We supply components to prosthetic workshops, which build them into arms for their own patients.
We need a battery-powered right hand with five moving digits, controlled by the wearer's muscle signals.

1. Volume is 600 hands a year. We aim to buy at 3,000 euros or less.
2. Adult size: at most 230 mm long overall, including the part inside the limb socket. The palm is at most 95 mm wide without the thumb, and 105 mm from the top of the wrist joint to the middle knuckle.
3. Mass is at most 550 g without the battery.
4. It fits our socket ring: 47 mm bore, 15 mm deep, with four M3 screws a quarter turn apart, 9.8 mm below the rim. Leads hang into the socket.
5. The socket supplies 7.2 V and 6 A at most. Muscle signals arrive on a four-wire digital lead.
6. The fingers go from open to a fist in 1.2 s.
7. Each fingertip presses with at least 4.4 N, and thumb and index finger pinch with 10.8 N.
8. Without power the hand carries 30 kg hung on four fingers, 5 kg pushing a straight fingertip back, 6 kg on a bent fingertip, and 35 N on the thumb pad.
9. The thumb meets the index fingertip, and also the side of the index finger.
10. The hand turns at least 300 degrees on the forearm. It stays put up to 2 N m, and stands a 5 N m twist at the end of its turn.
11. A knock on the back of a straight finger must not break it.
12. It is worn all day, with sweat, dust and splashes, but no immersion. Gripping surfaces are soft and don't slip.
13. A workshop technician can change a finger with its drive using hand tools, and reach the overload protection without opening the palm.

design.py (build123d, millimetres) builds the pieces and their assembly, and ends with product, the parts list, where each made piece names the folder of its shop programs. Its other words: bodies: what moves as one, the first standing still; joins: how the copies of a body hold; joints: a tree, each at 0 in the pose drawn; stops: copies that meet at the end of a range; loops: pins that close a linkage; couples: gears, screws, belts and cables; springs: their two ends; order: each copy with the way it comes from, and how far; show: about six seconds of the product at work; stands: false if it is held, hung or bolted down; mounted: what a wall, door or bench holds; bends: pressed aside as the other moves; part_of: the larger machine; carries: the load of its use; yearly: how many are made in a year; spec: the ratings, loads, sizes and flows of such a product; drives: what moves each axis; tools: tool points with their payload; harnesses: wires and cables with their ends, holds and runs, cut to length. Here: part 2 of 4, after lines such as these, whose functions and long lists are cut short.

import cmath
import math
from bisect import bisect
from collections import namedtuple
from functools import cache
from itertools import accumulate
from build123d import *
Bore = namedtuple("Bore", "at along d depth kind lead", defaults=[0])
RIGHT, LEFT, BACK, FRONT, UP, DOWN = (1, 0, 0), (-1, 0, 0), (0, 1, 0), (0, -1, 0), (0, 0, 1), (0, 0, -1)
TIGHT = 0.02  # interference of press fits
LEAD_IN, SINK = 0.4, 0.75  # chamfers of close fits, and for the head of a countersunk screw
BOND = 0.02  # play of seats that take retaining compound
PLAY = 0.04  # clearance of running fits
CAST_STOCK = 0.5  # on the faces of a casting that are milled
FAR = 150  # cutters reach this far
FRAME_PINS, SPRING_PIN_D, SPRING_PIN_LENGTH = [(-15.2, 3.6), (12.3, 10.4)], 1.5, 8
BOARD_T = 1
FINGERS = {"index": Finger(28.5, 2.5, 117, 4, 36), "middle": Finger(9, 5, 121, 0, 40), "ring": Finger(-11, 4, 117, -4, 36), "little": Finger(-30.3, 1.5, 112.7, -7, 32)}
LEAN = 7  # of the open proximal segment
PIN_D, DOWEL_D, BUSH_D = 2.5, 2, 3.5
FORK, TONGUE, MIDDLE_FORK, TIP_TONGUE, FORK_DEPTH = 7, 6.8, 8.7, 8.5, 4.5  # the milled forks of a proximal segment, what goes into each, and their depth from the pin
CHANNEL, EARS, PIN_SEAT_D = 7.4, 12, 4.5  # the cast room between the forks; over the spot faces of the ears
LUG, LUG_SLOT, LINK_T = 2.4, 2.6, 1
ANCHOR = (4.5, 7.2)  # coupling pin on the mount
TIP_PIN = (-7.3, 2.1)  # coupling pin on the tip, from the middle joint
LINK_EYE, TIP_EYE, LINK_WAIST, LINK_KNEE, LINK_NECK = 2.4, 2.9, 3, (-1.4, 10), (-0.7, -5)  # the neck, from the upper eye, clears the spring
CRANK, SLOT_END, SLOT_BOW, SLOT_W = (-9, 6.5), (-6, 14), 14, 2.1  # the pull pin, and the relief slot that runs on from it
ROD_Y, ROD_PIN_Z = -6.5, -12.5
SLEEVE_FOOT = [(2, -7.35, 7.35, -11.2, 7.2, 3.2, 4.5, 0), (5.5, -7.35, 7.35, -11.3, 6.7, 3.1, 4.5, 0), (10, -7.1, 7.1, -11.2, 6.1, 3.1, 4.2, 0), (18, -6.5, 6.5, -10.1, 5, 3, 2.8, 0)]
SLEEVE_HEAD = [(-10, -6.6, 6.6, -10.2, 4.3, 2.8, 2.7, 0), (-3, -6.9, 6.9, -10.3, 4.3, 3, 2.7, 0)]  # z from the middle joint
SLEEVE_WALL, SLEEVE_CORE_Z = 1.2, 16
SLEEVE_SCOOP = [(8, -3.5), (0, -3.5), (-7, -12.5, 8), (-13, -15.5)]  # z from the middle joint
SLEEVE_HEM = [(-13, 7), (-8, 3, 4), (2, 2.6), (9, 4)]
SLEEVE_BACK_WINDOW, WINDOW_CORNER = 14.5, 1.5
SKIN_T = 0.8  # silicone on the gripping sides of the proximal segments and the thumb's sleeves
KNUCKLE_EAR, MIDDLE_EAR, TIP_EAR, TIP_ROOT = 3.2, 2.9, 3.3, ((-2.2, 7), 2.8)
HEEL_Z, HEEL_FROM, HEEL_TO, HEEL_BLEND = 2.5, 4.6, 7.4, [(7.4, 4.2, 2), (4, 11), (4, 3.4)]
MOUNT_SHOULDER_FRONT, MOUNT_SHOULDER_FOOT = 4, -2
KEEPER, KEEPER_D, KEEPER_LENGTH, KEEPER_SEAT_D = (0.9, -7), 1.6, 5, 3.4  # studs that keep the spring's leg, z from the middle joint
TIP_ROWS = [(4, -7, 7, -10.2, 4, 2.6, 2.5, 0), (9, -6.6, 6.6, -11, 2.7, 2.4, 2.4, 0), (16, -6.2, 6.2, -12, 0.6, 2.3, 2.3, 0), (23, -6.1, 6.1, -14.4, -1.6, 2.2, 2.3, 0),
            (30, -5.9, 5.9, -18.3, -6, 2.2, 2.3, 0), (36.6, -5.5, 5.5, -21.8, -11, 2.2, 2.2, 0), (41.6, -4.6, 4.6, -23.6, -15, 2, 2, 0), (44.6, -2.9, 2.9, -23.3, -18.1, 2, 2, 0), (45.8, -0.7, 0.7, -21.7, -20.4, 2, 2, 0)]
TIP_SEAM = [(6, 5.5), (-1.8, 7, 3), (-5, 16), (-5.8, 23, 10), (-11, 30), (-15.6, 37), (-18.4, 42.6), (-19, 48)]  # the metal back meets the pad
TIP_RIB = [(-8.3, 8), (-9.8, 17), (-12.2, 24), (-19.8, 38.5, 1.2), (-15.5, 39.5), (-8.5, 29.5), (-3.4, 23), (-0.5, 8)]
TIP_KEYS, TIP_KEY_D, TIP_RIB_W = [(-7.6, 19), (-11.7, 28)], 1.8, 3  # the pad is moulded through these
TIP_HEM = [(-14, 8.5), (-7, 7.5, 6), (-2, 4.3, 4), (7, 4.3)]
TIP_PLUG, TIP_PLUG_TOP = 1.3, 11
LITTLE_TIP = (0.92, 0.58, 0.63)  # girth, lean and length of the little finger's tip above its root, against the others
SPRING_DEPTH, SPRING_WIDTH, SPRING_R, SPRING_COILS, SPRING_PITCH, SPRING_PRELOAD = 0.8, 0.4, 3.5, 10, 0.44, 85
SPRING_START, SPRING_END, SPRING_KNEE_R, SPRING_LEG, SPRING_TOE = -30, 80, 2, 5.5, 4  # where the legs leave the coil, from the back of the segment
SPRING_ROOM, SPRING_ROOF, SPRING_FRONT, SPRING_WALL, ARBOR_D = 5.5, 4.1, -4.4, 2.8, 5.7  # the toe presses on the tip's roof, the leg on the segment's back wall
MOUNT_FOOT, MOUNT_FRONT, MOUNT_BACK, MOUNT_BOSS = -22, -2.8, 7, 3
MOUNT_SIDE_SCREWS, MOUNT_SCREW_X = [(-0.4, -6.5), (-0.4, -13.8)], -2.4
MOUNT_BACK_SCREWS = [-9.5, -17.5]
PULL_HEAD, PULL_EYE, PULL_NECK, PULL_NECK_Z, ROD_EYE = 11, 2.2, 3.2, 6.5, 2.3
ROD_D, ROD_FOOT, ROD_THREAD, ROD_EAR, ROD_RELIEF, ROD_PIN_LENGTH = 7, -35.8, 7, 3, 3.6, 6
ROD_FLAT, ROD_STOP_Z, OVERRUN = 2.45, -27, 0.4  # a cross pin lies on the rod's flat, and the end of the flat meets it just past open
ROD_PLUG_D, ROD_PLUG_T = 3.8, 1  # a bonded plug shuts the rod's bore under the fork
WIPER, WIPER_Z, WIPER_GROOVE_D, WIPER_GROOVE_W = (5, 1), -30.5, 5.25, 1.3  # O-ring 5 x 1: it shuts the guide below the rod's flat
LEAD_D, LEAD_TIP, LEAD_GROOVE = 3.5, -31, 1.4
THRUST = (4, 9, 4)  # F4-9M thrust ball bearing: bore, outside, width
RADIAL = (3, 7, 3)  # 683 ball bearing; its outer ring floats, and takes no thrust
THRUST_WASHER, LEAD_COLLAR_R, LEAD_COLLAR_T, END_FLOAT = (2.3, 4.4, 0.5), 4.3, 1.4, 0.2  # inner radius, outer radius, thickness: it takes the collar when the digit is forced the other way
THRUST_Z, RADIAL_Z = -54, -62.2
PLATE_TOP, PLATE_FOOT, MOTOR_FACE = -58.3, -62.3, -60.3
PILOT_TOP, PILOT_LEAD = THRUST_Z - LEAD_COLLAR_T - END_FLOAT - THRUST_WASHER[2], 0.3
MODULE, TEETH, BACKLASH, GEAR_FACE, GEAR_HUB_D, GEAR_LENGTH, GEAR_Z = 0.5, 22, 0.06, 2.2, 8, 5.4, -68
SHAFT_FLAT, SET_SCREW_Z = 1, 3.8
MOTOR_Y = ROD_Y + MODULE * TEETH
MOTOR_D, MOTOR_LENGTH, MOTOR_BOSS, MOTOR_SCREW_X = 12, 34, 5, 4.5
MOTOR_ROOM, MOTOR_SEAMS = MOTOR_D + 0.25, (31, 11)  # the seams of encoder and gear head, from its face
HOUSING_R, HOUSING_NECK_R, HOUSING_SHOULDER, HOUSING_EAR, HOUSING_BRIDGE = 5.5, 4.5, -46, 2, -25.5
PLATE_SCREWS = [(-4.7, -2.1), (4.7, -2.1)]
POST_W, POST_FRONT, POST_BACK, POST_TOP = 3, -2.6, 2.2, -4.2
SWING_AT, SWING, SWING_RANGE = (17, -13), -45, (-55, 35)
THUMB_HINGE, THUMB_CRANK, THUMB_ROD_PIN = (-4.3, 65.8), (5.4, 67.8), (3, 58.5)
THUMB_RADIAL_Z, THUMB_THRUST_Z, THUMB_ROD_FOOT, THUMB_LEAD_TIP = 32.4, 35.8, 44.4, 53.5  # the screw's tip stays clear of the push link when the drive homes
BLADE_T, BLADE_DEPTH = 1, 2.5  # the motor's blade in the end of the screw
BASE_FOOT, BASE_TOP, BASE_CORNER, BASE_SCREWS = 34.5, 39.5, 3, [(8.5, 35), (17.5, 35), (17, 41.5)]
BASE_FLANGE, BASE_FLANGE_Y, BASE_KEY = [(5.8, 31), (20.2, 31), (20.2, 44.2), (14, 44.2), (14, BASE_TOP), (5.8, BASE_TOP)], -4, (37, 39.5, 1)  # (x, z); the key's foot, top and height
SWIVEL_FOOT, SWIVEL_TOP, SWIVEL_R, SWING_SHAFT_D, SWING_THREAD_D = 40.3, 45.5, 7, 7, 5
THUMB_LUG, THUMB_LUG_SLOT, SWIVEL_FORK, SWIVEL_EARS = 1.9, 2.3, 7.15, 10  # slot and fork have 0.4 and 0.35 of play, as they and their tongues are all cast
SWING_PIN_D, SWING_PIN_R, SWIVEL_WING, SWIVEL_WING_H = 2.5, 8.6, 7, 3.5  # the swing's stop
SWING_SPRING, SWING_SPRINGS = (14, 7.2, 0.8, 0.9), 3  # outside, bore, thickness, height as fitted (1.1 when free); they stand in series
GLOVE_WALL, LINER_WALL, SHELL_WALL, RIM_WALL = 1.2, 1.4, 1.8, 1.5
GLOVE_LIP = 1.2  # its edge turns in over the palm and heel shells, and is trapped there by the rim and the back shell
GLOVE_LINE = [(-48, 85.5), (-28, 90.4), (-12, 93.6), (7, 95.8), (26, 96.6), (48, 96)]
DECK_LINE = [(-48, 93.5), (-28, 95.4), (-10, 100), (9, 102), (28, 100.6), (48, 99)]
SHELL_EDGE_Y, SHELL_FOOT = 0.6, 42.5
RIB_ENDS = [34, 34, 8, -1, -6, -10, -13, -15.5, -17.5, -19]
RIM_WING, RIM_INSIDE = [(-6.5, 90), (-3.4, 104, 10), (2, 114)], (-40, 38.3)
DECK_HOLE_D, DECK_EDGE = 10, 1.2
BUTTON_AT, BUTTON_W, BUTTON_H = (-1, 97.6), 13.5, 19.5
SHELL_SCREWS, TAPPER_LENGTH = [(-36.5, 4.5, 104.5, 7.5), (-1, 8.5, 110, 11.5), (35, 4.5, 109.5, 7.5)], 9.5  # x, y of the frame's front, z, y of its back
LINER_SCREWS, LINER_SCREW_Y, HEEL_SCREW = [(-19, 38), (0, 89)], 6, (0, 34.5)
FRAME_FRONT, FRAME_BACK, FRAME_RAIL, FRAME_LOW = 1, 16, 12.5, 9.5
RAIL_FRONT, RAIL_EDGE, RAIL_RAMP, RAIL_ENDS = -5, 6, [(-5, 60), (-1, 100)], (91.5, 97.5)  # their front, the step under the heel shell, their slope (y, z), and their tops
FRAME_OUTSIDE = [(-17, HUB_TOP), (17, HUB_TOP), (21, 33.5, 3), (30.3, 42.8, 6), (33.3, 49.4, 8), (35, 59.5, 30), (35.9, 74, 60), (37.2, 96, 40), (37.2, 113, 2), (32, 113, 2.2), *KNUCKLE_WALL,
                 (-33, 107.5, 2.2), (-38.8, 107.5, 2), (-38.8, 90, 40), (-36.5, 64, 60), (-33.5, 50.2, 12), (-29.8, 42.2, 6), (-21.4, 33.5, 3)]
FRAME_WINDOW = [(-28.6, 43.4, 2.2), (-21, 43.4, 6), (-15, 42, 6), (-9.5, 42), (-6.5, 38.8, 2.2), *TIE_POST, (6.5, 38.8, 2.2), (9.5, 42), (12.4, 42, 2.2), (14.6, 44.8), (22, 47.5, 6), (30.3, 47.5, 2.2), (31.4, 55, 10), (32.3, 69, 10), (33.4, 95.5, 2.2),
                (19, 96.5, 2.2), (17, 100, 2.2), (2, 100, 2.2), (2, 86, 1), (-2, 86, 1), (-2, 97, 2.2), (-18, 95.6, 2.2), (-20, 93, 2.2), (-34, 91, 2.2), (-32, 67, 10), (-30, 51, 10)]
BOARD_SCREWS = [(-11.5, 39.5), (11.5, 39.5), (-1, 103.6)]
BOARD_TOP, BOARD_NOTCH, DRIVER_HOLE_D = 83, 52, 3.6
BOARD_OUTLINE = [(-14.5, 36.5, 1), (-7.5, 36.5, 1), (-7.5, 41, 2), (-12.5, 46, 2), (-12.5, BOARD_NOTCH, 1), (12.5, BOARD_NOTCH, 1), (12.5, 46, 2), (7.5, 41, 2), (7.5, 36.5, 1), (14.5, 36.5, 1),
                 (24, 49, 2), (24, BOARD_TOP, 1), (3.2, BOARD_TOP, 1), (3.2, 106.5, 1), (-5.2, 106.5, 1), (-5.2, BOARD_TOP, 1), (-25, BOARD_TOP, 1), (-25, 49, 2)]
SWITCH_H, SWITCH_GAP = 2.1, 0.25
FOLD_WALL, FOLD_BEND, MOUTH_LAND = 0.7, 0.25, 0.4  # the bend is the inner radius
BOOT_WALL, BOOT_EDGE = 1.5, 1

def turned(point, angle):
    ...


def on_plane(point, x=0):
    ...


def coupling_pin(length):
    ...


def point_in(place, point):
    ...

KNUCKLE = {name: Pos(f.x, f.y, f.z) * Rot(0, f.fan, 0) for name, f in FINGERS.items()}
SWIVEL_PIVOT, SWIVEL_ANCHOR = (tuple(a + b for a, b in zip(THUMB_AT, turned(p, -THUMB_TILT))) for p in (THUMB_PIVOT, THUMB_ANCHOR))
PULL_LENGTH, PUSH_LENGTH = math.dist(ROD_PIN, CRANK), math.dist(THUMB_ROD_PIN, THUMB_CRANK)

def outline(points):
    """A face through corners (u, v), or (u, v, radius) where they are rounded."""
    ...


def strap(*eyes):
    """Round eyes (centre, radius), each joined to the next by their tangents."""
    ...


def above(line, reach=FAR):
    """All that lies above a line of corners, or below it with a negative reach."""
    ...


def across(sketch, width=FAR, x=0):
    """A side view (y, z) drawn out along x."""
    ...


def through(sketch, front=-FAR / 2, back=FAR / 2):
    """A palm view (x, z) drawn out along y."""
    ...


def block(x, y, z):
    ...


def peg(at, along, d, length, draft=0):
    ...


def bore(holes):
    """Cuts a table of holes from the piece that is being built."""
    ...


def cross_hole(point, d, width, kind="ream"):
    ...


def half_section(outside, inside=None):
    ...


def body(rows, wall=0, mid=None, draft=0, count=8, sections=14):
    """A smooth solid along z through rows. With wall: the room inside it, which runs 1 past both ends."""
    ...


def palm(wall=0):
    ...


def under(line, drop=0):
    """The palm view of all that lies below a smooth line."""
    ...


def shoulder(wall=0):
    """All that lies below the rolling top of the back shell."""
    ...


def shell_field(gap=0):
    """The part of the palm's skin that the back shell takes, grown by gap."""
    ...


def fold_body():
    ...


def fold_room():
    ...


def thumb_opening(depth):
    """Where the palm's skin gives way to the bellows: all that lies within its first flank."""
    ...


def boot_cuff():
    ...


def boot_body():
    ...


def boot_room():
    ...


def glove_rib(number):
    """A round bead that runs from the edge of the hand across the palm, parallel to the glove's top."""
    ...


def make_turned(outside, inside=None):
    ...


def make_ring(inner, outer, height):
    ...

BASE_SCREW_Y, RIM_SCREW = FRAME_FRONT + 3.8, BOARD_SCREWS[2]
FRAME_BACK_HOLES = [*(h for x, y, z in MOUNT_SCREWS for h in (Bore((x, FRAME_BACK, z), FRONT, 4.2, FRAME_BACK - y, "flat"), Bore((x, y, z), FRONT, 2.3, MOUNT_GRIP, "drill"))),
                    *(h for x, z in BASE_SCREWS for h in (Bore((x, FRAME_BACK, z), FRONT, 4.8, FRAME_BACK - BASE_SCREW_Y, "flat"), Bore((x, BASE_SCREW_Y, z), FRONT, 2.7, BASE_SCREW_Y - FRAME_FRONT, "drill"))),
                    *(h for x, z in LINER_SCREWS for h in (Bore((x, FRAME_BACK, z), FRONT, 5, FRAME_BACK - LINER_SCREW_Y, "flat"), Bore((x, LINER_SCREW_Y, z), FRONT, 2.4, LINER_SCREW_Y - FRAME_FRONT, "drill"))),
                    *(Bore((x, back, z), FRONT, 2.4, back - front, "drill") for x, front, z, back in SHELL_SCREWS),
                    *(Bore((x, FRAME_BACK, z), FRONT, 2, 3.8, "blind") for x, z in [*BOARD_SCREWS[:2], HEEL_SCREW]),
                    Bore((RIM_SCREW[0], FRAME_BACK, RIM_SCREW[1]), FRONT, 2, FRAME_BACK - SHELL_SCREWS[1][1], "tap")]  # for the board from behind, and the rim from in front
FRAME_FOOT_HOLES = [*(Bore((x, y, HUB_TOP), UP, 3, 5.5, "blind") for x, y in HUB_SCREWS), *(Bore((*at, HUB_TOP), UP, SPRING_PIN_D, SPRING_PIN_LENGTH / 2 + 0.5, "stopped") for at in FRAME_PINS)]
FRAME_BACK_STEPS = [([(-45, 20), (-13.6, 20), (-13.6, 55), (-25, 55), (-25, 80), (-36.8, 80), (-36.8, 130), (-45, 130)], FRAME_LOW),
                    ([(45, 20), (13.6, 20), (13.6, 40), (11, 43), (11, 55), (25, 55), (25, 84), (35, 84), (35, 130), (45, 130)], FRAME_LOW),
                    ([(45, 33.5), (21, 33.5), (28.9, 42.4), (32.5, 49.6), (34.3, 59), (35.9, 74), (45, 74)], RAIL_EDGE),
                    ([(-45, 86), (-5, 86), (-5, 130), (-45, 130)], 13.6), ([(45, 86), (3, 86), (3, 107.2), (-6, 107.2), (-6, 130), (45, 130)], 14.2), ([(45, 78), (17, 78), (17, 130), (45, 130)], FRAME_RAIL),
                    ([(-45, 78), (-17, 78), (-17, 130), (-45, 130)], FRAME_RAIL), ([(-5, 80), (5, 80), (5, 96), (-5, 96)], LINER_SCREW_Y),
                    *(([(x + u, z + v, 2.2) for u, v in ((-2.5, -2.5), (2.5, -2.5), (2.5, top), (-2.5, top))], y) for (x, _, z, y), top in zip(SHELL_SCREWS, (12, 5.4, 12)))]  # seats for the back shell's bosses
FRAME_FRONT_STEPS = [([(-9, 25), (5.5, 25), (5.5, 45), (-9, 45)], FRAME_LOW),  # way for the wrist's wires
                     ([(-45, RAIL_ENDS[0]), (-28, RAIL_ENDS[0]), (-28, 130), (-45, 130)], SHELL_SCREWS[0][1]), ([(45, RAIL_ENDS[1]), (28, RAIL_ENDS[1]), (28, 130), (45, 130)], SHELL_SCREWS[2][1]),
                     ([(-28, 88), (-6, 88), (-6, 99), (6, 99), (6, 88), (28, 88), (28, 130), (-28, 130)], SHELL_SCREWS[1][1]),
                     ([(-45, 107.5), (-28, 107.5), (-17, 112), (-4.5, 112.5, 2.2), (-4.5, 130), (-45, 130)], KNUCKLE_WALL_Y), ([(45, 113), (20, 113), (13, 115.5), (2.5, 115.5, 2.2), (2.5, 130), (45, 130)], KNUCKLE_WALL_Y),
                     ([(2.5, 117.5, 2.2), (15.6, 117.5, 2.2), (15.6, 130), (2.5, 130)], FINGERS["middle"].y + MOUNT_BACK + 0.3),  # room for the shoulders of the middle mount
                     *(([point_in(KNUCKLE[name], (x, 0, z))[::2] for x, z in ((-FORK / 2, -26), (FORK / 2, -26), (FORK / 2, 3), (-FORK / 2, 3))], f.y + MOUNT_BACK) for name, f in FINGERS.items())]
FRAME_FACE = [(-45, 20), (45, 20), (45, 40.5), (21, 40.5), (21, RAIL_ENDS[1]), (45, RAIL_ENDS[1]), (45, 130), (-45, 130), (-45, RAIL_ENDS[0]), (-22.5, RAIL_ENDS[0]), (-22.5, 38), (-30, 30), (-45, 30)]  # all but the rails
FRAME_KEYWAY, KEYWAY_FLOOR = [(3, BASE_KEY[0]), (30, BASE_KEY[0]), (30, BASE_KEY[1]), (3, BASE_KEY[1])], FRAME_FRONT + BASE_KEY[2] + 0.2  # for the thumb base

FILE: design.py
def make_palm_frame():
    with BuildPart() as frame:
        with BuildSketch(Plane.XZ.offset(-FRAME_BACK)):
            add(outline(FRAME_OUTSIDE))
            add(outline(FRAME_WINDOW), mode=Mode.SUBTRACT)
        extrude(amount=FRAME_BACK - RAIL_FRONT)
        add(through(outline(FRAME_FACE), back=FRAME_FRONT), mode=Mode.SUBTRACT)
        add(across(above(RAIL_RAMP)), mode=Mode.SUBTRACT)
        for corners, y in FRAME_BACK_STEPS:
            add(through(outline(corners), front=y), mode=Mode.SUBTRACT)
        for corners, y in FRAME_FRONT_STEPS:
            add(through(outline(corners), back=y), mode=Mode.SUBTRACT)
        add(through(outline(FRAME_KEYWAY), back=KEYWAY_FLOOR), mode=Mode.SUBTRACT)
        bore(FRAME_BACK_HOLES + FRAME_FOOT_HOLES)
    return frame.part


def make_main_board():
    with BuildPart() as board:  # seen from the back of the hand, so its x is the hand's -x
        with BuildSketch():
            add(outline([(-x, z, r) for x, z, r in BOARD_OUTLINE]))
            with Locations(*[(-x, z) for x, z in BOARD_SCREWS]):
                Circle(1.1, mode=Mode.SUBTRACT)
            with Locations((-LINER_SCREWS[1][0], LINER_SCREWS[1][1])):  # a driver reaches the palm shell's screw
                Circle(DRIVER_HOLE_D / 2, mode=Mode.SUBTRACT)
        extrude(amount=BOARD_T)
    return board.part


RIM_EDGE_Y = SHELL_EDGE_Y - 0.2
RIM_TABS = [([(-39.5, 80), (-30, 80), (-30, 108), (-39.5, 108, 1.5)], SHELL_SCREWS[0][1]), ([(28, 80), (38, 80), (38, 113, 1.5), (28, 113)], SHELL_SCREWS[2][1]),
            ([(-28, 80), (28, 80), (28, 113.5), (20, 113.5), (12, 116.5), (3, 116.5), (-7, 113.2), (-16, 112.6), (-28, 108.5)], SHELL_SCREWS[1][1])]
RIM_HOLES = [*(Bore((x, y - RIM_WALL, z), BACK, 2.5, RIM_WALL, "drill", SINK) for x, y, z, _ in SHELL_SCREWS), Bore((RIM_SCREW[0], SHELL_SCREWS[1][1] - RIM_WALL, RIM_SCREW[1]), BACK, 2.5, RIM_WALL, "drill", SINK)]


def mount_slots():
    return [KNUCKLE[name] * block((-3.7, 3.7), (ROD_Y, 40), (-23, 0)) for name in FINGERS]


def make_knuckle_rim():
    with BuildPart() as tabs:  # the rear of the deck, and the tabs between the fingers
        for corners, y in RIM_TABS:
            add(through(outline(corners), -1, y) - (block((-50, 50), (-5, y - RIM_WALL), (60, FAR)) - through(under(DECK_LINE, -3))))
        add(through(under(DECK_LINE, RIM_WALL + 1)), mode=Mode.SUBTRACT)
    wings = across(outline([*RIM_WING, (RIM_WING[-1][0], RIM_WING[0][1])])) - block(RIM_INSIDE, (-20, 20), (0, FAR))
    standing = [through(outline(corners), y - RIM_WALL, y + 1) for corners, y in RIM_TABS]
    with BuildPart() as rim:
        add(palm() & block((-50, 50), (-30, RIM_EDGE_Y), (80, 120)))
        add(through(under(GLOVE_LINE, -0.1)), mode=Mode.SUBTRACT)
        add(tabs.part)
        add(palm(RIM_WALL) & through(under(DECK_LINE, RIM_WALL)), mode=Mode.SUBTRACT)
        add(block((-47, 47), (-30, 20), (80, 125)) - through(under(DECK_LINE)) - wings - standing, mode=Mode.SUBTRACT)
        add([peg(Vector(point_in(KNUCKLE[name], (0, ROD_Y, -18))) + Vector(DOWN) * 5, UP, DECK_HOLE_D, 10) for name in FINGERS], mode=Mode.SUBTRACT)
        add(mount_slots(), mode=Mode.SUBTRACT)
        fillet(rim.edges().sort_by_distance((0, -20, 110))[0], DECK_EDGE)  # the deck's front edge
        bore(RIM_HOLES)
    return rim.part


LINER_OUT, LINER_IN, LINER_FOOT, LINER_SEAM = GLOVE_WALL, GLOVE_WALL + LINER_WALL, 28.6, 0.3
THUMB_WINDOW = [(50, 32.5), (4, 32.5, 6), (4, 65, 11), (50, 65)]


def liner_field():
    """The palm view of the palm shell, drawn out with draft."""
    wires = []
    for y, e in ((1, 0), (-30, 0.5)):
        window = [(x - e, z + e * s, *r) for (x, z, *r), s in zip(THUMB_WINDOW, (-1, -1, 1, 1))]
        wires.append(Plane.XZ.offset(-y) * outline([(-50, LINER_FOOT + e), (50, LINER_FOOT + e), *window, *((x, z - GLOVE_LIP - e) for x, z in GLOVE_LINE[::-1])]).outer_wire())
    return Solid.make_loft(wires, ruled=True)


def make_palm_liner():
    with BuildPart() as liner:
        add(palm(LINER_OUT) & block((-50, 50), (-30, -LINER_SEAM), (0, 110)))
        add(liner_field(), mode=Mode.INTERSECT)
        add(palm(LINER_IN) - [peg((x, FRAME_FRONT, z), FRONT, 4.2, 25, 0.6) for x, z in LINER_SCREWS], mode=Mode.SUBTRACT)
        for x, z in LINER_SCREWS:
            add(peg((x, FRAME_FRONT, z), FRONT, 4.2, 3, 0.6))
            add(peg((x, FRAME_FRONT, z), FRONT, 1.8, 6, -0.6), mode=Mode.SUBTRACT)
    return liner.part


def make_heel_liner():
    at = (HEEL_SCREW[0], FRAME_BACK, HEEL_SCREW[1])
    with BuildPart() as liner:
        add(palm(LINER_OUT) & block((-50, 50), (LINER_SEAM, 30), (LINER_FOOT, FAR)) & through(under(GLOVE_LINE, GLOVE_LIP + 0.2)))
        add(palm(LINER_IN) - peg(at, BACK, 6.6, 10, 2), mode=Mode.SUBTRACT)
        add(shell_field(GLOVE_LIP), mode=Mode.SUBTRACT)
        add(peg(Vector(at) + Vector(BACK) * BOARD_T, BACK, 4.4, 10, 2), mode=Mode.SUBTRACT)  # the screw's head lies sunk under the glove
        add(peg(at, BACK, 2.3, 3), mode=Mode.SUBTRACT)
    return liner.part


SHELL_TONGUE = [(18.8, 40), (20.2, 40), (20.2, SHELL_FOOT), (22, SHELL_FOOT), (22, 44.4), (18.8, 44.2)]
SHELL_TONGUE_W = 12


def button_oval(grow=0):
    return Pos(*BUTTON_AT) * Face(Wire([Edge.make_ellipse(BUTTON_W / 2 + grow, BUTTON_H / 2 + grow)]))


def shell_bosses():
    return [peg((x, y, z), BACK, 4.4, 15, 1) for x, _, z, y in SHELL_SCREWS]


SHELL_LIP = [(-38.6, -5), (-38.6, 9.6, 3), (-22, 9.6), (-19, 12.1), (-2, 12.1), (1, 13.1), (17, 13.1), (21, 10.6), (37, 10.6, 3), (37, -5)]  # (x, y): the top is open ahead of this


def shell_mouth():
    return Pos(0, 0, 113) * extrude(outline(SHELL_LIP), amount=20, mode=Mode.PRIVATE) + across(outline([(-1, 109.3), (7, 122), (7, 135), (-1, 135)]))


def make_back_shell():
    with BuildPart() as shell:
        add(palm() & shell_field())
        add(shoulder(), mode=Mode.INTERSECT)
        add((palm(SHELL_WALL) & shoulder(SHELL_WALL)) - shell_bosses(), mode=Mode.SUBTRACT)
        add(shell_mouth(), mode=Mode.SUBTRACT)
        add(through(button_oval(), front=15), mode=Mode.SUBTRACT)
        add(across(outline(SHELL_TONGUE), SHELL_TONGUE_W))
        add([peg((x, y, z), BACK, 1.8, front - RIM_WALL + TAPPER_LENGTH + 0.5 - y, -0.6) for x, front, z, y in SHELL_SCREWS], mode=Mode.SUBTRACT)
    return shell.part


BUTTON_TOP, BUTTON_FLANGE_Y, BUTTON_SEAT_Y = 23.4, 20.3, 21.15


def make_button():
    with BuildPart() as button:
        add(through(button_oval(-0.05), BUTTON_FLANGE_Y, BUTTON_TOP))
        fillet(button.edges().sort_by(Axis.Y)[-1], 0.5)
        add(through(button_oval(1.2), BUTTON_FLANGE_Y, BUTTON_SEAT_Y) & block((-20, 20), (0, 30), (0, BUTTON_AT[1] + 8)))
        add(through(button_oval(-1.2), BUTTON_FLANGE_Y, BUTTON_TOP - 1.2), mode=Mode.SUBTRACT)
        add(peg((BUTTON_AT[0], FRAME_BACK + BOARD_T + SWITCH_H + SWITCH_GAP, BUTTON_AT[1]), BACK, 3, 3.4, 3))  # plunger on the switch
    return button.part


def glove_skin(wall=GLOVE_WALL):
    with BuildPart() as skin:
        add(palm() & through(under(GLOVE_LINE)))
        add([glove_rib(number) for number in range(len(RIB_ENDS))])
        add(palm(LINER_IN), mode=Mode.SUBTRACT)
        add((palm(wall) & through(under(GLOVE_LINE, GLOVE_LIP))) - shell_field(GLOVE_LIP), mode=Mode.SUBTRACT)
        add(shell_field(), mode=Mode.SUBTRACT)
    return skin.part


def make_glove():
    opening = thumb_opening(FOLD_WALL + FOLD_BEND)
    with BuildPart() as glove:
        add(glove_skin())
        add(opening, mode=Mode.SUBTRACT)
        add(fold_body() - (palm(GLOVE_WALL / 2) - opening))
        add(fold_room(), mode=Mode.SUBTRACT)
    return glove.part


def make_thumb_boot():
    with BuildPart() as boot:
        add(boot_body())
        fillet(boot.faces().sort_by(Axis.Z)[-1].edges(), BOOT_EDGE)
        add(boot_cuff())
        add(boot_room(), mode=Mode.SUBTRACT)
    return boot.part


# ======== Fingers

MOUNT_SIDE_HOLES = [cross_hole((0, 0), BUSH_D, TONGUE), cross_hole(ANCHOR, PIN_D, LUG), *(cross_hole(p, 1.8, TONGUE, "drill") for p in MOUNT_SIDE_SCREWS)]
MOUNT_SEATS = [Bore(on_plane(p, -TONGUE / 2), RIGHT, 3.4, TONGUE / 2 + MOUNT_SCREW_X, "flat") for p in MOUNT_SIDE_SCREWS]
MOUNT_BACK_HOLES = [Bore((0, MOUNT_BACK, z), FRONT, 2, MOUNT_BACK - POST_BACK, "tap") for z in MOUNT_BACK_SCREWS]
MOUNT_SLOT_W = POST_W + 0.05


def make_knuckle_mount():
    half = MOUNT_SLOT_W / 2
    with BuildPart() as mount:
        with BuildSketch(Plane.YZ):
            add(outline([(MOUNT_FRONT, MOUNT_FOOT), (MOUNT_BACK, MOUNT_FOOT), (MOUNT_BACK, MOUNT_BOSS), (MOUNT_FRONT, MOUNT_BOSS, 2.8)]))
        extrude(amount=TONGUE / 2, both=True)
        with BuildSketch(Plane.YZ):  # lug for the coupling links
            eye = MOUNT_BACK - ANCHOR[0]
            add(strap(((ANCHOR[0], 0), eye), (ANCHOR, eye)))
        extrude(amount=LUG / 2, both=True)
        with BuildSketch(Plane.YZ):  # shoulders for the heels of the open segment
            lean = math.radians(LEAN)
            add(above([(y, HEEL_Z / math.cos(lean) + y * math.tan(lean)) for y in (MOUNT_SHOULDER_FRONT, MOUNT_BACK)], MOUNT_SHOULDER_FOOT))
        extrude(amount=EARS / 2, both=True)
        add(through(outline([(-half, MOUNT_FOOT), (half, MOUNT_FOOT), (half, POST_TOP + 1.4, 1.3), (-half, POST_TOP + 1.4, 1.3)]), back=POST_BACK), mode=Mode.SUBTRACT)
        bore(MOUNT_SIDE_HOLES + MOUNT_SEATS + MOUNT_BACK_HOLES)
    return mount.part


def sleeve_rows(length):
    return [*SLEEVE_FOOT, *((length + z, *rest) for z, *rest in SLEEVE_HEAD)]


def sleeve_channel(stock=CAST_STOCK):
    """The lower room of a proximal segment: the knuckle's fork, and the front and back windows above it."""
    half, fork, foot = CHANNEL / 2, FORK / 2 - stock, FORK_DEPTH - CAST_STOCK
    front = through(outline([(-half, foot), (half, foot), (half, SLEEVE_CORE_Z, WINDOW_CORNER), (-half, SLEEVE_CORE_Z, WINDOW_CORNER)]), back=SPRING_WALL + 1)
    return front + block((-half, half), (0, 12), (foot, SLEEVE_BACK_WINDOW)) + block((-fork, fork), (-FAR / 2, 12), (-6, foot))


def sleeve_room(length):
    """The upper room: oval at the front, and between the roots of the ears at the back."""
    _, _, half, front, *_ = SLEEVE_FOOT[-1]
    half, front, narrow = half - SLEEVE_WALL, front + SLEEVE_WALL, CHANNEL / 2
    plan = outline([(-narrow, SPRING_WALL, 1.2), (-narrow, -MIDDLE_EAR), (-half, -MIDDLE_EAR), (-half, front, 4.6), (half, front, 4.6), (half, -MIDDLE_EAR), (narrow, -MIDDLE_EAR), (narrow, SPRING_WALL, 1.2)])
    ledges = [block(sorted((s * narrow, s * 10)), (-20, 20), (0, SLEEVE_CORE_Z)) for s in (1, -1)]
    return Pos(0, 0, SLEEVE_CORE_Z - WINDOW_CORNER) * extrude(plan, amount=length + 2, mode=Mode.PRIVATE) - ledges + block((-narrow, narrow), (0, 6), (length + SLEEVE_SCOOP[0][1], length + SLEEVE_CORE_Z))


def proximal_holes(length):
    return [cross_hole((0, 0), PIN_D, EARS), cross_hole((0, length), PIN_D, EARS), cross_hole((KEEPER[0], length + KEEPER[1]), KEEPER_D, EARS, "drill")]


def relief_slot():
    with BuildSketch() as slot:
        with BuildLine():
            arc = RadiusArc(turned(CRANK, -LEAN), turned(SLOT_END, -LEAN), SLOT_BOW)
        SlotArc(arc, SLOT_W)
    return slot.sketch


def proximal_casting(length, stock=CAST_STOCK):
    with BuildPart() as segment:
        add(body(sleeve_rows(length), sections=10))
        add(across(above([(y, length + z, *r) for y, z, *r in SLEEVE_SCOOP])), mode=Mode.SUBTRACT)
        add(across(above(SLEEVE_HEM, -FAR)), mode=Mode.SUBTRACT)
        with BuildSketch(Plane.YZ):  # ears for both joints, and the heels
            add(outline([(HEEL_FROM, HEEL_Z - stock), (HEEL_TO, HEEL_Z - stock), *HEEL_BLEND]))
            add(strap(((0, 0), KNUCKLE_EAR), ((-1, 8), KNUCKLE_EAR + 1)))
            add(strap(((0, length), MIDDLE_EAR), ((-0.6, length - 8), MIDDLE_EAR - 0.8)))
        extrude(amount=EARS / 2, both=True)
        add([peg((-EARS / 2 - stock, 0, z), RIGHT, PIN_SEAT_D - 0.5, EARS + 2 * stock) for z in (0, length)])  # bosses for the spot faces
        add(sleeve_channel(stock), mode=Mode.SUBTRACT)
        add(sleeve_room(length), mode=Mode.SUBTRACT)
        add([peg((s * EARS / 2, KEEPER[0], length + KEEPER[1]), (s, 0, 0), KEEPER_SEAT_D, 3, 3) for s in (1, -1)], mode=Mode.SUBTRACT)
    return segment.part

def make_proximal(length):
    with BuildPart() as segment:
        add(proximal_casting(length, stock=0))
        add(block((-MIDDLE_FORK / 2, MIDDLE_FORK / 2), (-10, 10), (length - FORK_DEPTH, FAR)), mode=Mode.SUBTRACT)
        add(across(relief_slot()), mode=Mode.SUBTRACT)
        bore(proximal_holes(length))
    return segment.part


def make_long_proximal():
    return make_proximal(FINGERS["middle"].length)


def make_medium_proximal():
    return make_proximal(FINGERS["index"].length)


def make_short_proximal():
    return make_proximal(FINGERS["little"].length)


def make_segment_skin(length):
    """The silicone on a segment's gripping side. It is open for the pull link, and ends ahead of the relief slot."""
    view = outline([(-15, 9), (-9.8, 4.8), (-9.8, 8), (-7.2, 17), (-7.2, length - 12.7), (-15, length - 16.6)])
    with BuildPart() as skin:
        add(body(sleeve_rows(length), -SKIN_T, sections=10) & across(view))
        add(body(sleeve_rows(length), sections=10), mode=Mode.SUBTRACT)
        add(sleeve_channel(0), mode=Mode.SUBTRACT)
    return skin.part


def make_long_skin():
    return make_segment_skin(FINGERS["middle"].length)


def make_medium_skin():
    return make_segment_skin(FINGERS["index"].length)


def make_short_skin():
    return make_segment_skin(FINGERS["little"].length)


def coupling_holes(length):
    return [Bore((0, y, LINK_T), DOWN, PIN_D, LINK_T, "ream") for y in (0, math.dist(ANCHOR, coupling_pin(length)))]


def make_coupling_link(length):
    span = math.dist(ANCHOR, coupling_pin(length))
    with BuildPart() as link:
        extrude(strap(((0, 0), LINK_EYE), (LINK_KNEE, LINK_WAIST / 2), ((LINK_NECK[0], span + LINK_NECK[1]), LINK_WAIST / 2), ((0, span), LINK_EYE)), amount=LINK_T)
        bore(coupling_holes(length))
    return link.part


def make_long_link():
    return make_coupling_link(FINGERS["middle"].length)


def make_medium_link():
    return make_coupling_link(FINGERS["index"].length)


def make_short_link():
    return make_coupling_link(FINGERS["little"].length)


def tip_point(point, little):
    """A point (y, z) of a fingertip, moved to where it lies on the little finger's."""
    y, z, *radius = point
    root = TIP_ROWS[1]
    if not little or z <= root[0]:
        return point
    k = min(bisect(TIP_ROWS, z, key=lambda r: r[0]), len(TIP_ROWS) - 1)
    (za, ya), (zb, yb), (z0, y0) = ((r[0], (r[3] + r[4]) / 2) for r in (TIP_ROWS[k - 1], TIP_ROWS[k], root))
    centre = ya + (yb - ya) * (z - za) / (zb - za)
    girth, lean, length = LITTLE_TIP
    return (y0 + (centre - y0) * lean + (y - centre) * girth, z0 + (z - z0) * length, *radius)


def tip_rows(little):
    girth = [LITTLE_TIP[0] if little and k > 1 else 1 for k in range(len(TIP_ROWS))]
    return [(tip_point((front, z), little)[1], x0 * g, x1 * g, tip_point((front, z), little)[0], tip_point((back, z), little)[0], *rest) for g, (z, x0, x1, front, back, *rest) in zip(girth, TIP_ROWS)]


@cache
def tip_skin(little):
    return body(tip_rows(little), count=6, sections=20)


def tip_back(little):
    seam = [tip_point(p, little) for p in TIP_SEAM]
    return across(outline([*seam, (seam[0][0], seam[-1][1])]))


@cache
def tip_bone(little):
    """What a tip core has besides its back: the plug and rib under the pad, the fork and the lug."""
    z, x0, x1, front, back, *_ = TIP_ROWS[1]
    with BuildPart() as bone:
        with BuildSketch(Plane.XY.offset(TIP_ROWS[0][0])):
            with Locations((0, (front + back) / 2 - 0.2)):
                Circle(x1 - TIP_PLUG)
        extrude(amount=TIP_PLUG_TOP - TIP_ROWS[0][0] - little)
        add(across(above(TIP_HEM, -FAR)), mode=Mode.SUBTRACT)
        add(across(outline([tip_point(p, little) for p in TIP_RIB]), TIP_RIB_W))
        add(across(strap(((0, 0), TIP_EAR), TIP_ROOT), TIP_TONGUE))
        add(across(strap((TIP_PIN, TIP_EYE), ((-6.2, 7), TIP_EYE)), LUG))
    return bone.part


def spring_room(stock=0):
    half = SPRING_ROOM / 2 - stock
    return extrude(Plane.XY.offset(SPRING_ROOF - stock) * outline([(-half, SPRING_FRONT, 1.1), (half, SPRING_FRONT, 1.1), (half, 6), (-half, 6)]), amount=-24, mode=Mode.PRIVATE)


def tip_keys(little):
    return [peg(on_plane(tip_point(p, little), -TIP_RIB_W / 2), RIGHT, TIP_KEY_D, TIP_RIB_W) for p in TIP_KEYS]


TIP_HOLES = [cross_hole((0, 0), BUSH_D, TIP_TONGUE), cross_hole(TIP_PIN, PIN_D, LUG)]


def tip_casting(little, stock=CAST_STOCK):
    with BuildPart() as core:
        add(tip_skin(little) & tip_back(little))
        add(tip_bone(little) - tip_keys(little))
        if stock:
            add(across(strap(((0, 0), TIP_EAR), TIP_ROOT), TIP_TONGUE + 2 * stock) & block((-10, 10), (-10, 10), (-10, TIP_EAR)))
        add(spring_room(stock), mode=Mode.SUBTRACT)
    return core.part


def make_tip_core(little=False):
    with BuildPart() as core:
        add(tip_casting(little, stock=0))
        bore(TIP_HOLES)
    return core.part


def make_little_core():
    return make_tip_core(True)


def make_finger_pad(little=False):
    with BuildPart() as pad:
        add(tip_skin(little) - tip_back(little))
        add(across(above(TIP_HEM, -FAR)), mode=Mode.SUBTRACT)
        add(tip_bone(little) - tip_keys(little), mode=Mode.SUBTRACT)
    return pad.part


def make_little_pad():
    return make_finger_pad(True)


SPRING_TURNS = SPRING_COILS + (SPRING_END - SPRING_START) / 360
SPRING_HALF, SPRING_LEG_Y = SPRING_TURNS * SPRING_PITCH / 2, SPRING_WALL - SPRING_DEPTH / 2
SPRING_SHIN = (SPRING_LEG_Y + SPRING_KNEE_R - (SPRING_R + SPRING_KNEE_R) * math.cos(math.radians(SPRING_START))) / math.sin(math.radians(SPRING_START))  # from the coil to the knee
SPRING_KNEE = turned((SPRING_R + SPRING_KNEE_R, -SPRING_SHIN), SPRING_START)  # centre of the bend that lays the leg along the wall


def make_return_spring():
    """Wound about z, with +x toward the back of the finger and +y toward its tip."""
    shin = turned((SPRING_R, -SPRING_SHIN), SPRING_START)
    first, last = (Rot(0, 0, turn) * Pos(SPRING_R, 0, z) for turn, z in ((SPRING_START, -SPRING_HALF), (SPRING_END, SPRING_HALF)))
    with BuildPart() as spring:
        with BuildLine(Plane.XY.offset(-SPRING_HALF), mode=Mode.PRIVATE) as leg:
            Line(turned((SPRING_R, 0), SPRING_START), shin)
            RadiusArc(shin, (SPRING_LEG_Y, SPRING_KNEE[1]), -SPRING_KNEE_R)
            Line((SPRING_LEG_Y, SPRING_KNEE[1]), (SPRING_LEG_Y, SPRING_KNEE[1] - SPRING_LEG))
        coil = Rot(0, 0, SPRING_START) * Edge.make_helix(SPRING_PITCH, 2 * SPRING_HALF, SPRING_R, center=(0, 0, -SPRING_HALF))
        for path in (coil, leg.wire()):
            with BuildSketch(first * Plane.XZ.location):
                Rectangle(SPRING_DEPTH, SPRING_WIDTH)
            sweep(path=path, is_frenet=path is coil)
        with BuildSketch(last * Plane.XZ.location):
            Rectangle(SPRING_DEPTH, SPRING_WIDTH)
        extrude(amount=-SPRING_TOE)
    return spring.part


ARBOR_LENGTH = SPRING_ROOM - 0.2
ARBOR_OUTSIDE = [(ARBOR_D / 2 - 0.2, 0), (ARBOR_D / 2, 0.2), (ARBOR_D / 2, ARBOR_LENGTH - 0.2), (ARBOR_D / 2 - 0.2, ARBOR_LENGTH)]
ARBOR_BORE = BUSH_D + 0.1


def make_spring_arbor():
    return make_turned(ARBOR_OUTSIDE, [(ARBOR_BORE / 2, 0), (ARBOR_BORE / 2, ARBOR_LENGTH)])


PULL_W = TONGUE - 0.2
# Nothing is pressed into the link, and its bores are plated: it turns on the rod's pin, and the pull pin is bonded in.
PULL_HOLES = [cross_hole((0, 0), PIN_D + 0.05, LUG), cross_hole((0, PULL_LENGTH), DOWEL_D + 0.05, PULL_W)]


def make_pull_link():
    head = [((0, PULL_LENGTH - PULL_HEAD + PULL_EYE), PULL_EYE), ((0, PULL_LENGTH), PULL_EYE)]
    with BuildPart() as link:
        extrude(Plane.YZ * strap(((0, 0), ROD_EYE), ((0, PULL_NECK_Z), PULL_NECK / 2), head[0]), amount=LUG / 2, both=True)
        extrude(Plane.YZ * strap(*head), amount=PULL_W / 2, both=True)
        bore(PULL_HOLES)
    return link.part


PIN_HEAD_R, PIN_HEAD_H, PIN_PROUD = 1.9, 0.9, 0.25
LINK_GRIP = LUG_SLOT + 2 * LINK_T
# Pins are (grip, land, fit of the land): bonded into cast aluminium, pressed into steel.
JOINT_PIN, LINK_PIN, THUMB_PIVOT_PIN = (EARS, (EARS - MIDDLE_FORK) / 2, -BOND), (LINK_GRIP, LINK_T, TIGHT), (SWIVEL_EARS, (SWIVEL_EARS - FORK) / 2, TIGHT)


def pin_outside(grip, land, fit):
    """The land under the head is fast in the first cheek. The screw seats on the pin's end, so it clamps nothing that turns."""
    fast, free, end = (PIN_D + fit) / 2, (PIN_D - PLAY) / 2, grip + PIN_PROUD
    return [(PIN_HEAD_R - 0.5, -PIN_HEAD_H), (PIN_HEAD_R, 0.4 - PIN_HEAD_H), (PIN_HEAD_R, 0), (fast, 0), (fast, land - 0.1), (free, land), (free, end - 0.3), (free - 0.1, end)]


def pin_thread(grip):
    return Bore((0, 0, grip + PIN_PROUD), DOWN, 1.6, 3.6, "blind")


def make_pivot_pin(grip, land, fit):
    with BuildPart() as pin:
        revolve(half_section(pin_outside(grip, land, fit)), Axis.Z)
        bore([pin_thread(grip)])
    return pin.part


def make_joint_pin():
    return make_pivot_pin(*JOINT_PIN)


def make_link_pin():
    return make_pivot_pin(*LINK_PIN)


def make_thumb_pivot_pin():
    return make_pivot_pin(*THUMB_PIVOT_PIN)


def bush_outside(length):
    """A bush is bonded in, so that it puts no hoop stress on its eye."""
    r = (BUSH_D - BOND) / 2
    return [(r - 0.1, 0), (r, 0.1), (r, length - 0.1), (r - 0.1, length)]


def make_pivot_bush(length=TONGUE):
    return make_turned(bush_outside(length), [(PIN_D / 2, 0), (PIN_D / 2, length)])


def make_tip_bush():
    return make_pivot_bush(TIP_TONGUE)


# ======== Linear drives

HOUSING_HOLES = [Bore((0, ROD_Y, PLATE_TOP), UP, ROD_D, MOUNT_FOOT - PLATE_TOP, "ream"), *(Bore((x, y, PLATE_TOP), UP, 2, 4.8, "blind") for x, y in PLATE_SCREWS)]
HOUSING_SEAT = Bore((0, ROD_Y, PLATE_TOP), UP, THRUST[1] + BOND, THRUST_Z + THRUST[2] - PLATE_TOP, "flat", LEAD_IN)
HOUSING_MOUTHS = [Bore((0, ROD_Y, THRUST_Z + THRUST[2]), UP, ROD_D, 1, "ream", 0.3), Bore((0, ROD_Y, MOUNT_FOOT), DOWN, ROD_D, 1, "ream", 0.25)]  # lead-ins for the wiper, and for the rod's pin
ROD_STOP = (ROD_Y + ROD_FLAT + 0.05 + SPRING_PIN_D / 2, ROD_STOP_Z)
POST_HOLES = [*(cross_hole(p, 1.6, POST_W, "tap") for p in MOUNT_SIDE_SCREWS), cross_hole(ROD_STOP, SPRING_PIN_D, 2 * HOUSING_NECK_R, "drill")]


def housing_plan(radius):
    with BuildSketch() as plan:
        for ear in PLATE_SCREWS:
            add(strap(((0, ROD_Y), radius), (ear, HOUSING_EAR)))
        add(strap(*((ear, HOUSING_EAR) for ear in PLATE_SCREWS)))
    return plan.sketch


def make_drive_housing():
    with BuildPart() as housing:
        extrude(Plane.XY.offset(PLATE_TOP) * housing_plan(HOUSING_R), amount=HOUSING_SHOULDER - PLATE_TOP)
        with BuildSketch(Plane.XY.offset(HOUSING_SHOULDER)):  # the rod's guide, and the bridge that carries the post
            add(outline([(-HOUSING_NECK_R, ROD_Y - HOUSING_NECK_R, 4.4), (HOUSING_NECK_R, ROD_Y - HOUSING_NECK_R, 4.4), (HOUSING_NECK_R, POST_BACK, 1), (-HOUSING_NECK_R, POST_BACK, 1)]))
        extrude(amount=MOUNT_FOOT - HOUSING_SHOULDER)
        add(peg((0, MOTOR_Y, PLATE_TOP), UP, MOTOR_ROOM, HOUSING_BRIDGE - PLATE_TOP), mode=Mode.SUBTRACT)
        add(block((-POST_W / 2, POST_W / 2), (POST_FRONT, POST_BACK), (MOUNT_FOOT, POST_TOP)))
        chamfer(housing.edges().group_by(Axis.Z)[-1], LEAD_IN)
        bore([*HOUSING_HOLES, HOUSING_SEAT, *HOUSING_MOUTHS, *POST_HOLES])
    return housing.part


PLATE_HOLES = [Bore((0, ROD_Y, PLATE_FOOT), UP, RADIAL[1] + BOND / 2, PILOT_TOP - PLATE_FOOT, "ream", LEAD_IN), Bore((0, MOTOR_Y, MOTOR_FACE), DOWN, MOTOR_BOSS, MOTOR_FACE - PLATE_FOOT, "ream", LEAD_IN),
               *(Bore((x, y, PLATE_TOP), DOWN, 2.2, PLATE_TOP - PLATE_FOOT, "drill") for x, y in PLATE_SCREWS),
               *(Bore((s * MOTOR_SCREW_X, MOTOR_Y, PLATE_FOOT), UP, 1.7, MOTOR_FACE - PLATE_FOOT, "drill", SINK) for s in (1, -1))]


def make_gear_plate():
    half = PLATE_SCREWS[1][0] + HOUSING_EAR
    with BuildPart() as plate:
        with BuildSketch(Plane.XY.offset(PLATE_FOOT)):
            add(housing_plan(HOUSING_R))
            add(outline([(-half, PLATE_SCREWS[0][1]), (half, PLATE_SCREWS[0][1]), (half, MOTOR_Y + 5, 4.5), (-half, MOTOR_Y + 5, 4.5)]))
        extrude(amount=MOTOR_FACE - PLATE_FOOT)
        with BuildSketch(Plane.XY.offset(MOTOR_FACE)):
            add(housing_plan(HOUSING_R))
            with Locations((0, MOTOR_Y)):
                Circle(MOTOR_ROOM / 2, mode=Mode.SUBTRACT)
        extrude(amount=PLATE_TOP - MOTOR_FACE)
        add(peg((0, ROD_Y, PLATE_TOP), UP, THRUST[1] - TIGHT, PILOT_TOP - PLATE_TOP))  # pilot in the housing
        chamfer(plate.edges().group_by(Axis.Z)[-1], PILOT_LEAD)
        bore(PLATE_HOLES)
    return plate.part


def make_thrust_washer():
    return make_ring(*THRUST_WASHER)


JOURNAL_R, RACE_SEAT_R, SHOULDER_R = (RADIAL[0] - BOND) / 2, (THRUST[0] - BOND) / 2, 2  # inner rings and shaft race are bonded on, against their shoulders
LEAD_R, LEAD_ROOT_R = LEAD_D / 2, 1.25
LEAD_THREAD = (THRUST_Z + THRUST[2] - 0.5, LEAD_TIP)  # it runs out in a groove inside the thrust bearing, so the rod's foot lands flat on the housing race
LEAD_OUTSIDE = [(JOURNAL_R - 0.3, GEAR_Z), (JOURNAL_R, GEAR_Z + 0.3), (JOURNAL_R, RADIAL_Z + 2 * RADIAL[2]), (SHOULDER_R, RADIAL_Z + 2 * RADIAL[2]), (SHOULDER_R, THRUST_Z - LEAD_COLLAR_T),
                (LEAD_COLLAR_R, THRUST_Z - LEAD_COLLAR_T), (LEAD_COLLAR_R, THRUST_Z), (RACE_SEAT_R, THRUST_Z), (RACE_SEAT_R, LEAD_THREAD[0] - LEAD_GROOVE - 0.4), (LEAD_R, LEAD_THREAD[0] - LEAD_GROOVE),
                (LEAD_ROOT_R, LEAD_THREAD[0] - LEAD_GROOVE), (LEAD_ROOT_R, LEAD_THREAD[0]), (LEAD_R, LEAD_THREAD[0]), (LEAD_R, LEAD_TIP - 0.5), (LEAD_ROOT_R, LEAD_TIP)]
THUMB_COLLAR_Z = THUMB_THRUST_Z + THRUST[2]
THUMB_COLLAR_TOP = THUMB_COLLAR_Z + LEAD_COLLAR_T
THUMB_GUIDE_Z = THUMB_COLLAR_TOP + END_FLOAT + THRUST_WASHER[2]
THUMB_LEAD_THREAD = (THUMB_COLLAR_TOP + LEAD_GROOVE, THUMB_LEAD_TIP)
THUMB_LEAD_OUTSIDE = [(JOURNAL_R - 0.2, THUMB_RADIAL_Z), (JOURNAL_R, THUMB_RADIAL_Z + 0.2), (JOURNAL_R, THUMB_RADIAL_Z + RADIAL[2]), (RACE_SEAT_R - 0.2, THUMB_RADIAL_Z + RADIAL[2]), (RACE_SEAT_R, THUMB_THRUST_Z + 0.2),
                      (RACE_SEAT_R, THUMB_COLLAR_Z), (LEAD_COLLAR_R, THUMB_COLLAR_Z), (LEAD_COLLAR_R, THUMB_COLLAR_TOP), (LEAD_ROOT_R, THUMB_COLLAR_TOP),
                      (LEAD_ROOT_R, THUMB_LEAD_THREAD[0]), (LEAD_R, THUMB_LEAD_THREAD[0]), (LEAD_R, THUMB_LEAD_TIP - 0.5), (LEAD_ROOT_R, THUMB_LEAD_TIP)]


def make_lead_screw():
    with BuildPart() as screw:
        revolve(half_section(LEAD_OUTSIDE), Axis.Z)
        add(block((SHAFT_FLAT, 3), (-3, 3), (GEAR_Z, GEAR_Z + GEAR_LENGTH)), mode=Mode.SUBTRACT)  # flat for the set screw
    return screw.part


def make_thumb_screw():
    with BuildPart() as screw:
        revolve(half_section(THUMB_LEAD_OUTSIDE), Axis.Z)
        add(block((-BLADE_T / 2, BLADE_T / 2), (-3, 3), (THUMB_RADIAL_Z, THUMB_RADIAL_Z + BLADE_DEPTH)), mode=Mode.SUBTRACT)
    return screw.part


ROD_LENGTH, THUMB_ROD_LENGTH = ROD_PIN_Z - ROD_FOOT, THUMB_ROD_PIN[1] - THUMB_ROD_FOOT  # below the cross pin
ROD_SLOT_DEPTH = 2.8
ROD_HOLES, THUMB_ROD_HOLES = [cross_hole((0, 0), PIN_D + BOND, ROD_D)], [cross_hole((0, 0), PIN_D + PLAY, ROD_D)]  # a finger's pin is bonded in the fork, and clears the guide by 0.35 at each end
ROD_PLUG_Z, WIPER_GROOVE = -ROD_SLOT_DEPTH - ROD_PLUG_T, [WIPER_Z - ROD_PIN_Z + s * WIPER_GROOVE_W / 2 for s in (-1, 1)]
ROD_PLUG_OUTSIDE = [((ROD_PLUG_D - PLAY) / 2, z) for z in (0, ROD_PLUG_T)]
ROD_FLAT_END = ROD_STOP_Z - SPRING_PIN_D / 2 - OVERRUN - ROD_PIN_Z


def rod_outside(length, groove=None):
    r = (ROD_D - PLAY) / 2
    neck = [(r, groove[0]), *((WIPER_GROOVE_D / 2, z) for z in groove), (r, groove[1])] if groove else []
    return [(r - 0.4, -length), (r, 0.4 - length), *neck, (r, ROD_EAR - 0.6), (r - 0.6, ROD_EAR)]


def make_rod(length, holes, groove=None):
    with BuildPart() as rod:
        revolve(half_section(rod_outside(length, groove), [(LEAD_D / 2, -length), (LEAD_D / 2, ROD_THREAD - length), (ROD_RELIEF / 2, ROD_THREAD - length), (ROD_RELIEF / 2, ROD_EAR)]), Axis.Z)
        add(block((-LUG_SLOT / 2, LUG_SLOT / 2), (-5, 5), (-ROD_SLOT_DEPTH, 5)), mode=Mode.SUBTRACT)
        bore(holes)
    return rod.part


def make_nut_rod():
    with BuildPart() as rod:
        add(make_rod(ROD_LENGTH, ROD_HOLES, WIPER_GROOVE))
        add(peg((0, 0, ROD_PLUG_Z), UP, ROD_PLUG_D, 10), mode=Mode.SUBTRACT)
        add(block((-5, 5), (ROD_FLAT, 5), (ROD_FLAT_END, 5)), mode=Mode.SUBTRACT)
    return rod.part


def make_thumb_rod():
    return make_rod(THUMB_ROD_LENGTH, THUMB_ROD_HOLES)


def make_rod_plug():
    return make_turned(ROD_PLUG_OUTSIDE)


GEAR_TIP_R = MODULE * (TEETH / 2 + 1)
GEAR_OUTSIDE = [(GEAR_TIP_R, 0), (GEAR_TIP_R, GEAR_FACE), (GEAR_HUB_D / 2, GEAR_FACE), (GEAR_HUB_D / 2, GEAR_LENGTH)]
GEAR_BORE = RADIAL[0] + TIGHT
GEAR_HOLES = [Bore((GEAR_HUB_D / 2, 0, SET_SCREW_Z), LEFT, 2, GEAR_HUB_D / 2 - SHAFT_FLAT, "tap")]


def gear_outline():
    """Involute teeth of 20 degrees, with a tooth on +x."""
    pitch, pressure = MODULE * TEETH / 2, math.radians(20)
    base, root = pitch * math.cos(pressure), pitch - 1.25 * MODULE

    def flank(radius, side, tooth):
        roll = math.acos(base / max(radius, base))
        half = (math.pi * MODULE / 2 - BACKLASH) / (2 * pitch) + math.tan(pressure) - pressure - math.tan(roll) + roll
        return turned((radius, 0), 360 * tooth / TEETH + side * math.degrees(half))

    with BuildSketch() as teeth:
        with BuildLine():
            for k in range(TEETH):
                for side in (-1, 1):
                    Line(flank(root, side, k), flank(base, side, k))
                    ThreePointArc(*(flank(r, side, k) for r in (base, pitch, GEAR_TIP_R)))
                Line(flank(GEAR_TIP_R, -1, k), flank(GEAR_TIP_R, 1, k))
                Line(flank(root, 1, k), flank(root, -1, k + 1))
        make_face()
    return teeth.sketch


def make_spur_gear():
    with BuildPart() as gear:
        extrude(gear_outline(), amount=GEAR_FACE, dir=UP)
        Cylinder(GEAR_HUB_D / 2, GEAR_LENGTH, align=(Align.CENTER, Align.CENTER, Align.MIN))
        Hole(GEAR_BORE / 2)
        bore(GEAR_HOLES)
    return gear.part


# ======== Thumb

SWING_PIN_AT = tuple(a + b for a, b in zip(SWING_AT, turned((-SWING_PIN_R, 0), SWING + sum(SWING_RANGE) / 2)))
BASE_TOP_HOLES = [Bore((*SWING_AT, BASE_TOP), DOWN, SWING_THREAD_D, BASE_TOP - BASE_FOOT, "tap"), Bore((*SWING_PIN_AT, BASE_TOP), DOWN, SWING_PIN_D - TIGHT, BASE_TOP - BASE_FOOT, "ream")]
BASE_BACK_HOLES = [Bore((x, FRAME_FRONT, z), FRONT, 2.5, FRAME_FRONT - BASE_FLANGE_Y, "tap" if z > BASE_TOP else "blind") for x, z in BASE_SCREWS]
# The shaft is tightened to 4 N m on its shoulder. Its length sets the springs to 720 N, and the thumb slips at 1.6 N m.
SHAFT_R, SHAFT_HEAD_Z, SHAFT_HEAD_R, SHAFT_COLLAR_H, SHAFT_HEAD_H, SHAFT_FLATS = (SWING_SHAFT_D - PLAY) / 2, SWIVEL_TOP + SWING_SPRINGS * SWING_SPRING[3], 4.6, 1, 3, 7
SHAFT_THREAD, SHAFT_NECK_R = (BASE_FOOT, BASE_TOP - 1), 2.15
SHAFT_OUTSIDE = [(SHAFT_NECK_R, BASE_FOOT), (SWING_THREAD_D / 2, BASE_FOOT + 0.35), (SWING_THREAD_D / 2, SHAFT_THREAD[1]), (SHAFT_NECK_R, SHAFT_THREAD[1]), (SHAFT_NECK_R, BASE_TOP), (SHAFT_R - 0.1, BASE_TOP), (SHAFT_R, BASE_TOP + LEAD_IN),
                 (SHAFT_R, SHAFT_HEAD_Z), (SHAFT_HEAD_R, SHAFT_HEAD_Z), (SHAFT_HEAD_R, SHAFT_HEAD_Z + SHAFT_HEAD_H - 0.6), (SHAFT_FLATS / 2 - 0.1, SHAFT_HEAD_Z + SHAFT_HEAD_H)]


def make_thumb_base():
    (left, _), (right, _), *_ = BASE_FLANGE
    with BuildPart() as base:
        with BuildSketch(Plane.XY.offset(BASE_FOOT)):
            add(strap(((left + BASE_CORNER, FRAME_FRONT - BASE_CORNER), BASE_CORNER), (SWING_AT, SWIVEL_R), ((right - BASE_CORNER, FRAME_FRONT - BASE_CORNER), BASE_CORNER)))
        extrude(amount=BASE_TOP - BASE_FOOT)
        add(through(outline(BASE_FLANGE), BASE_FLANGE_Y, FRAME_FRONT))
        add(block((left, right), (FRAME_FRONT, FRAME_FRONT + BASE_KEY[2]), (BASE_KEY[0] + PLAY, BASE_KEY[1])))
        bore([*BASE_TOP_HOLES, *BASE_BACK_HOLES])
    return base.part


def make_swing_shaft():
    with BuildPart() as shaft:
        revolve(half_section(SHAFT_OUTSIDE), Axis.Z)
        with BuildSketch(Plane.XY.offset(SHAFT_HEAD_Z + SHAFT_COLLAR_H)):
            Circle(SHAFT_HEAD_R + 1)
            RegularPolygon(SHAFT_FLATS / 2, 6, major_radius=False, mode=Mode.SUBTRACT)
        extrude(amount=SHAFT_HEAD_H, mode=Mode.SUBTRACT)
    return shaft.part


SWIVEL_HOLES = [cross_hole(SWIVEL_PIVOT, PIN_D, SWIVEL_EARS), cross_hole(SWIVEL_ANCHOR, PIN_D, LINK_GRIP), Bore((0, 0, SWIVEL_TOP), DOWN, SWING_SHAFT_D, SWIVEL_TOP - SWIVEL_FOOT, "ream")]
THUMB_EYE, FRAME_EYE, FRAME_EYE_ROOT = 2.7, 3.8, ((-5.3, 11), 1.8)  # the frame's eye takes the side load when the thumb is swung by its tip, and tapers into the leg
SWIVEL_ARM = [(4, SWIVEL_FOOT + 0.2), (9.5, SWIVEL_FOOT + 0.4, 4), (14.8, 45), (14.8, 49.4), (9, 49.4, 1), (7.4, SWIVEL_TOP - 0.2, 1), (4, SWIVEL_TOP - 0.2)]


def swivel_forks():
    """The two slots of the swivel, which open upward and outward."""
    (py, pz), (ay, az) = SWIVEL_PIVOT, SWIVEL_ANCHOR
    floor = py - FRAME_EYE - 0.3
    return [across(outline([(floor, pz - 8), (py + 30, pz - 8), (py + 30, pz + 20), (floor, pz + 20)]), SWIVEL_FORK), across(outline([(ay - 12, az - 3), (ay + 30, az - 3), (ay + 30, az + 14), (ay - 12, az + 14)]), THUMB_LUG_SLOT)]
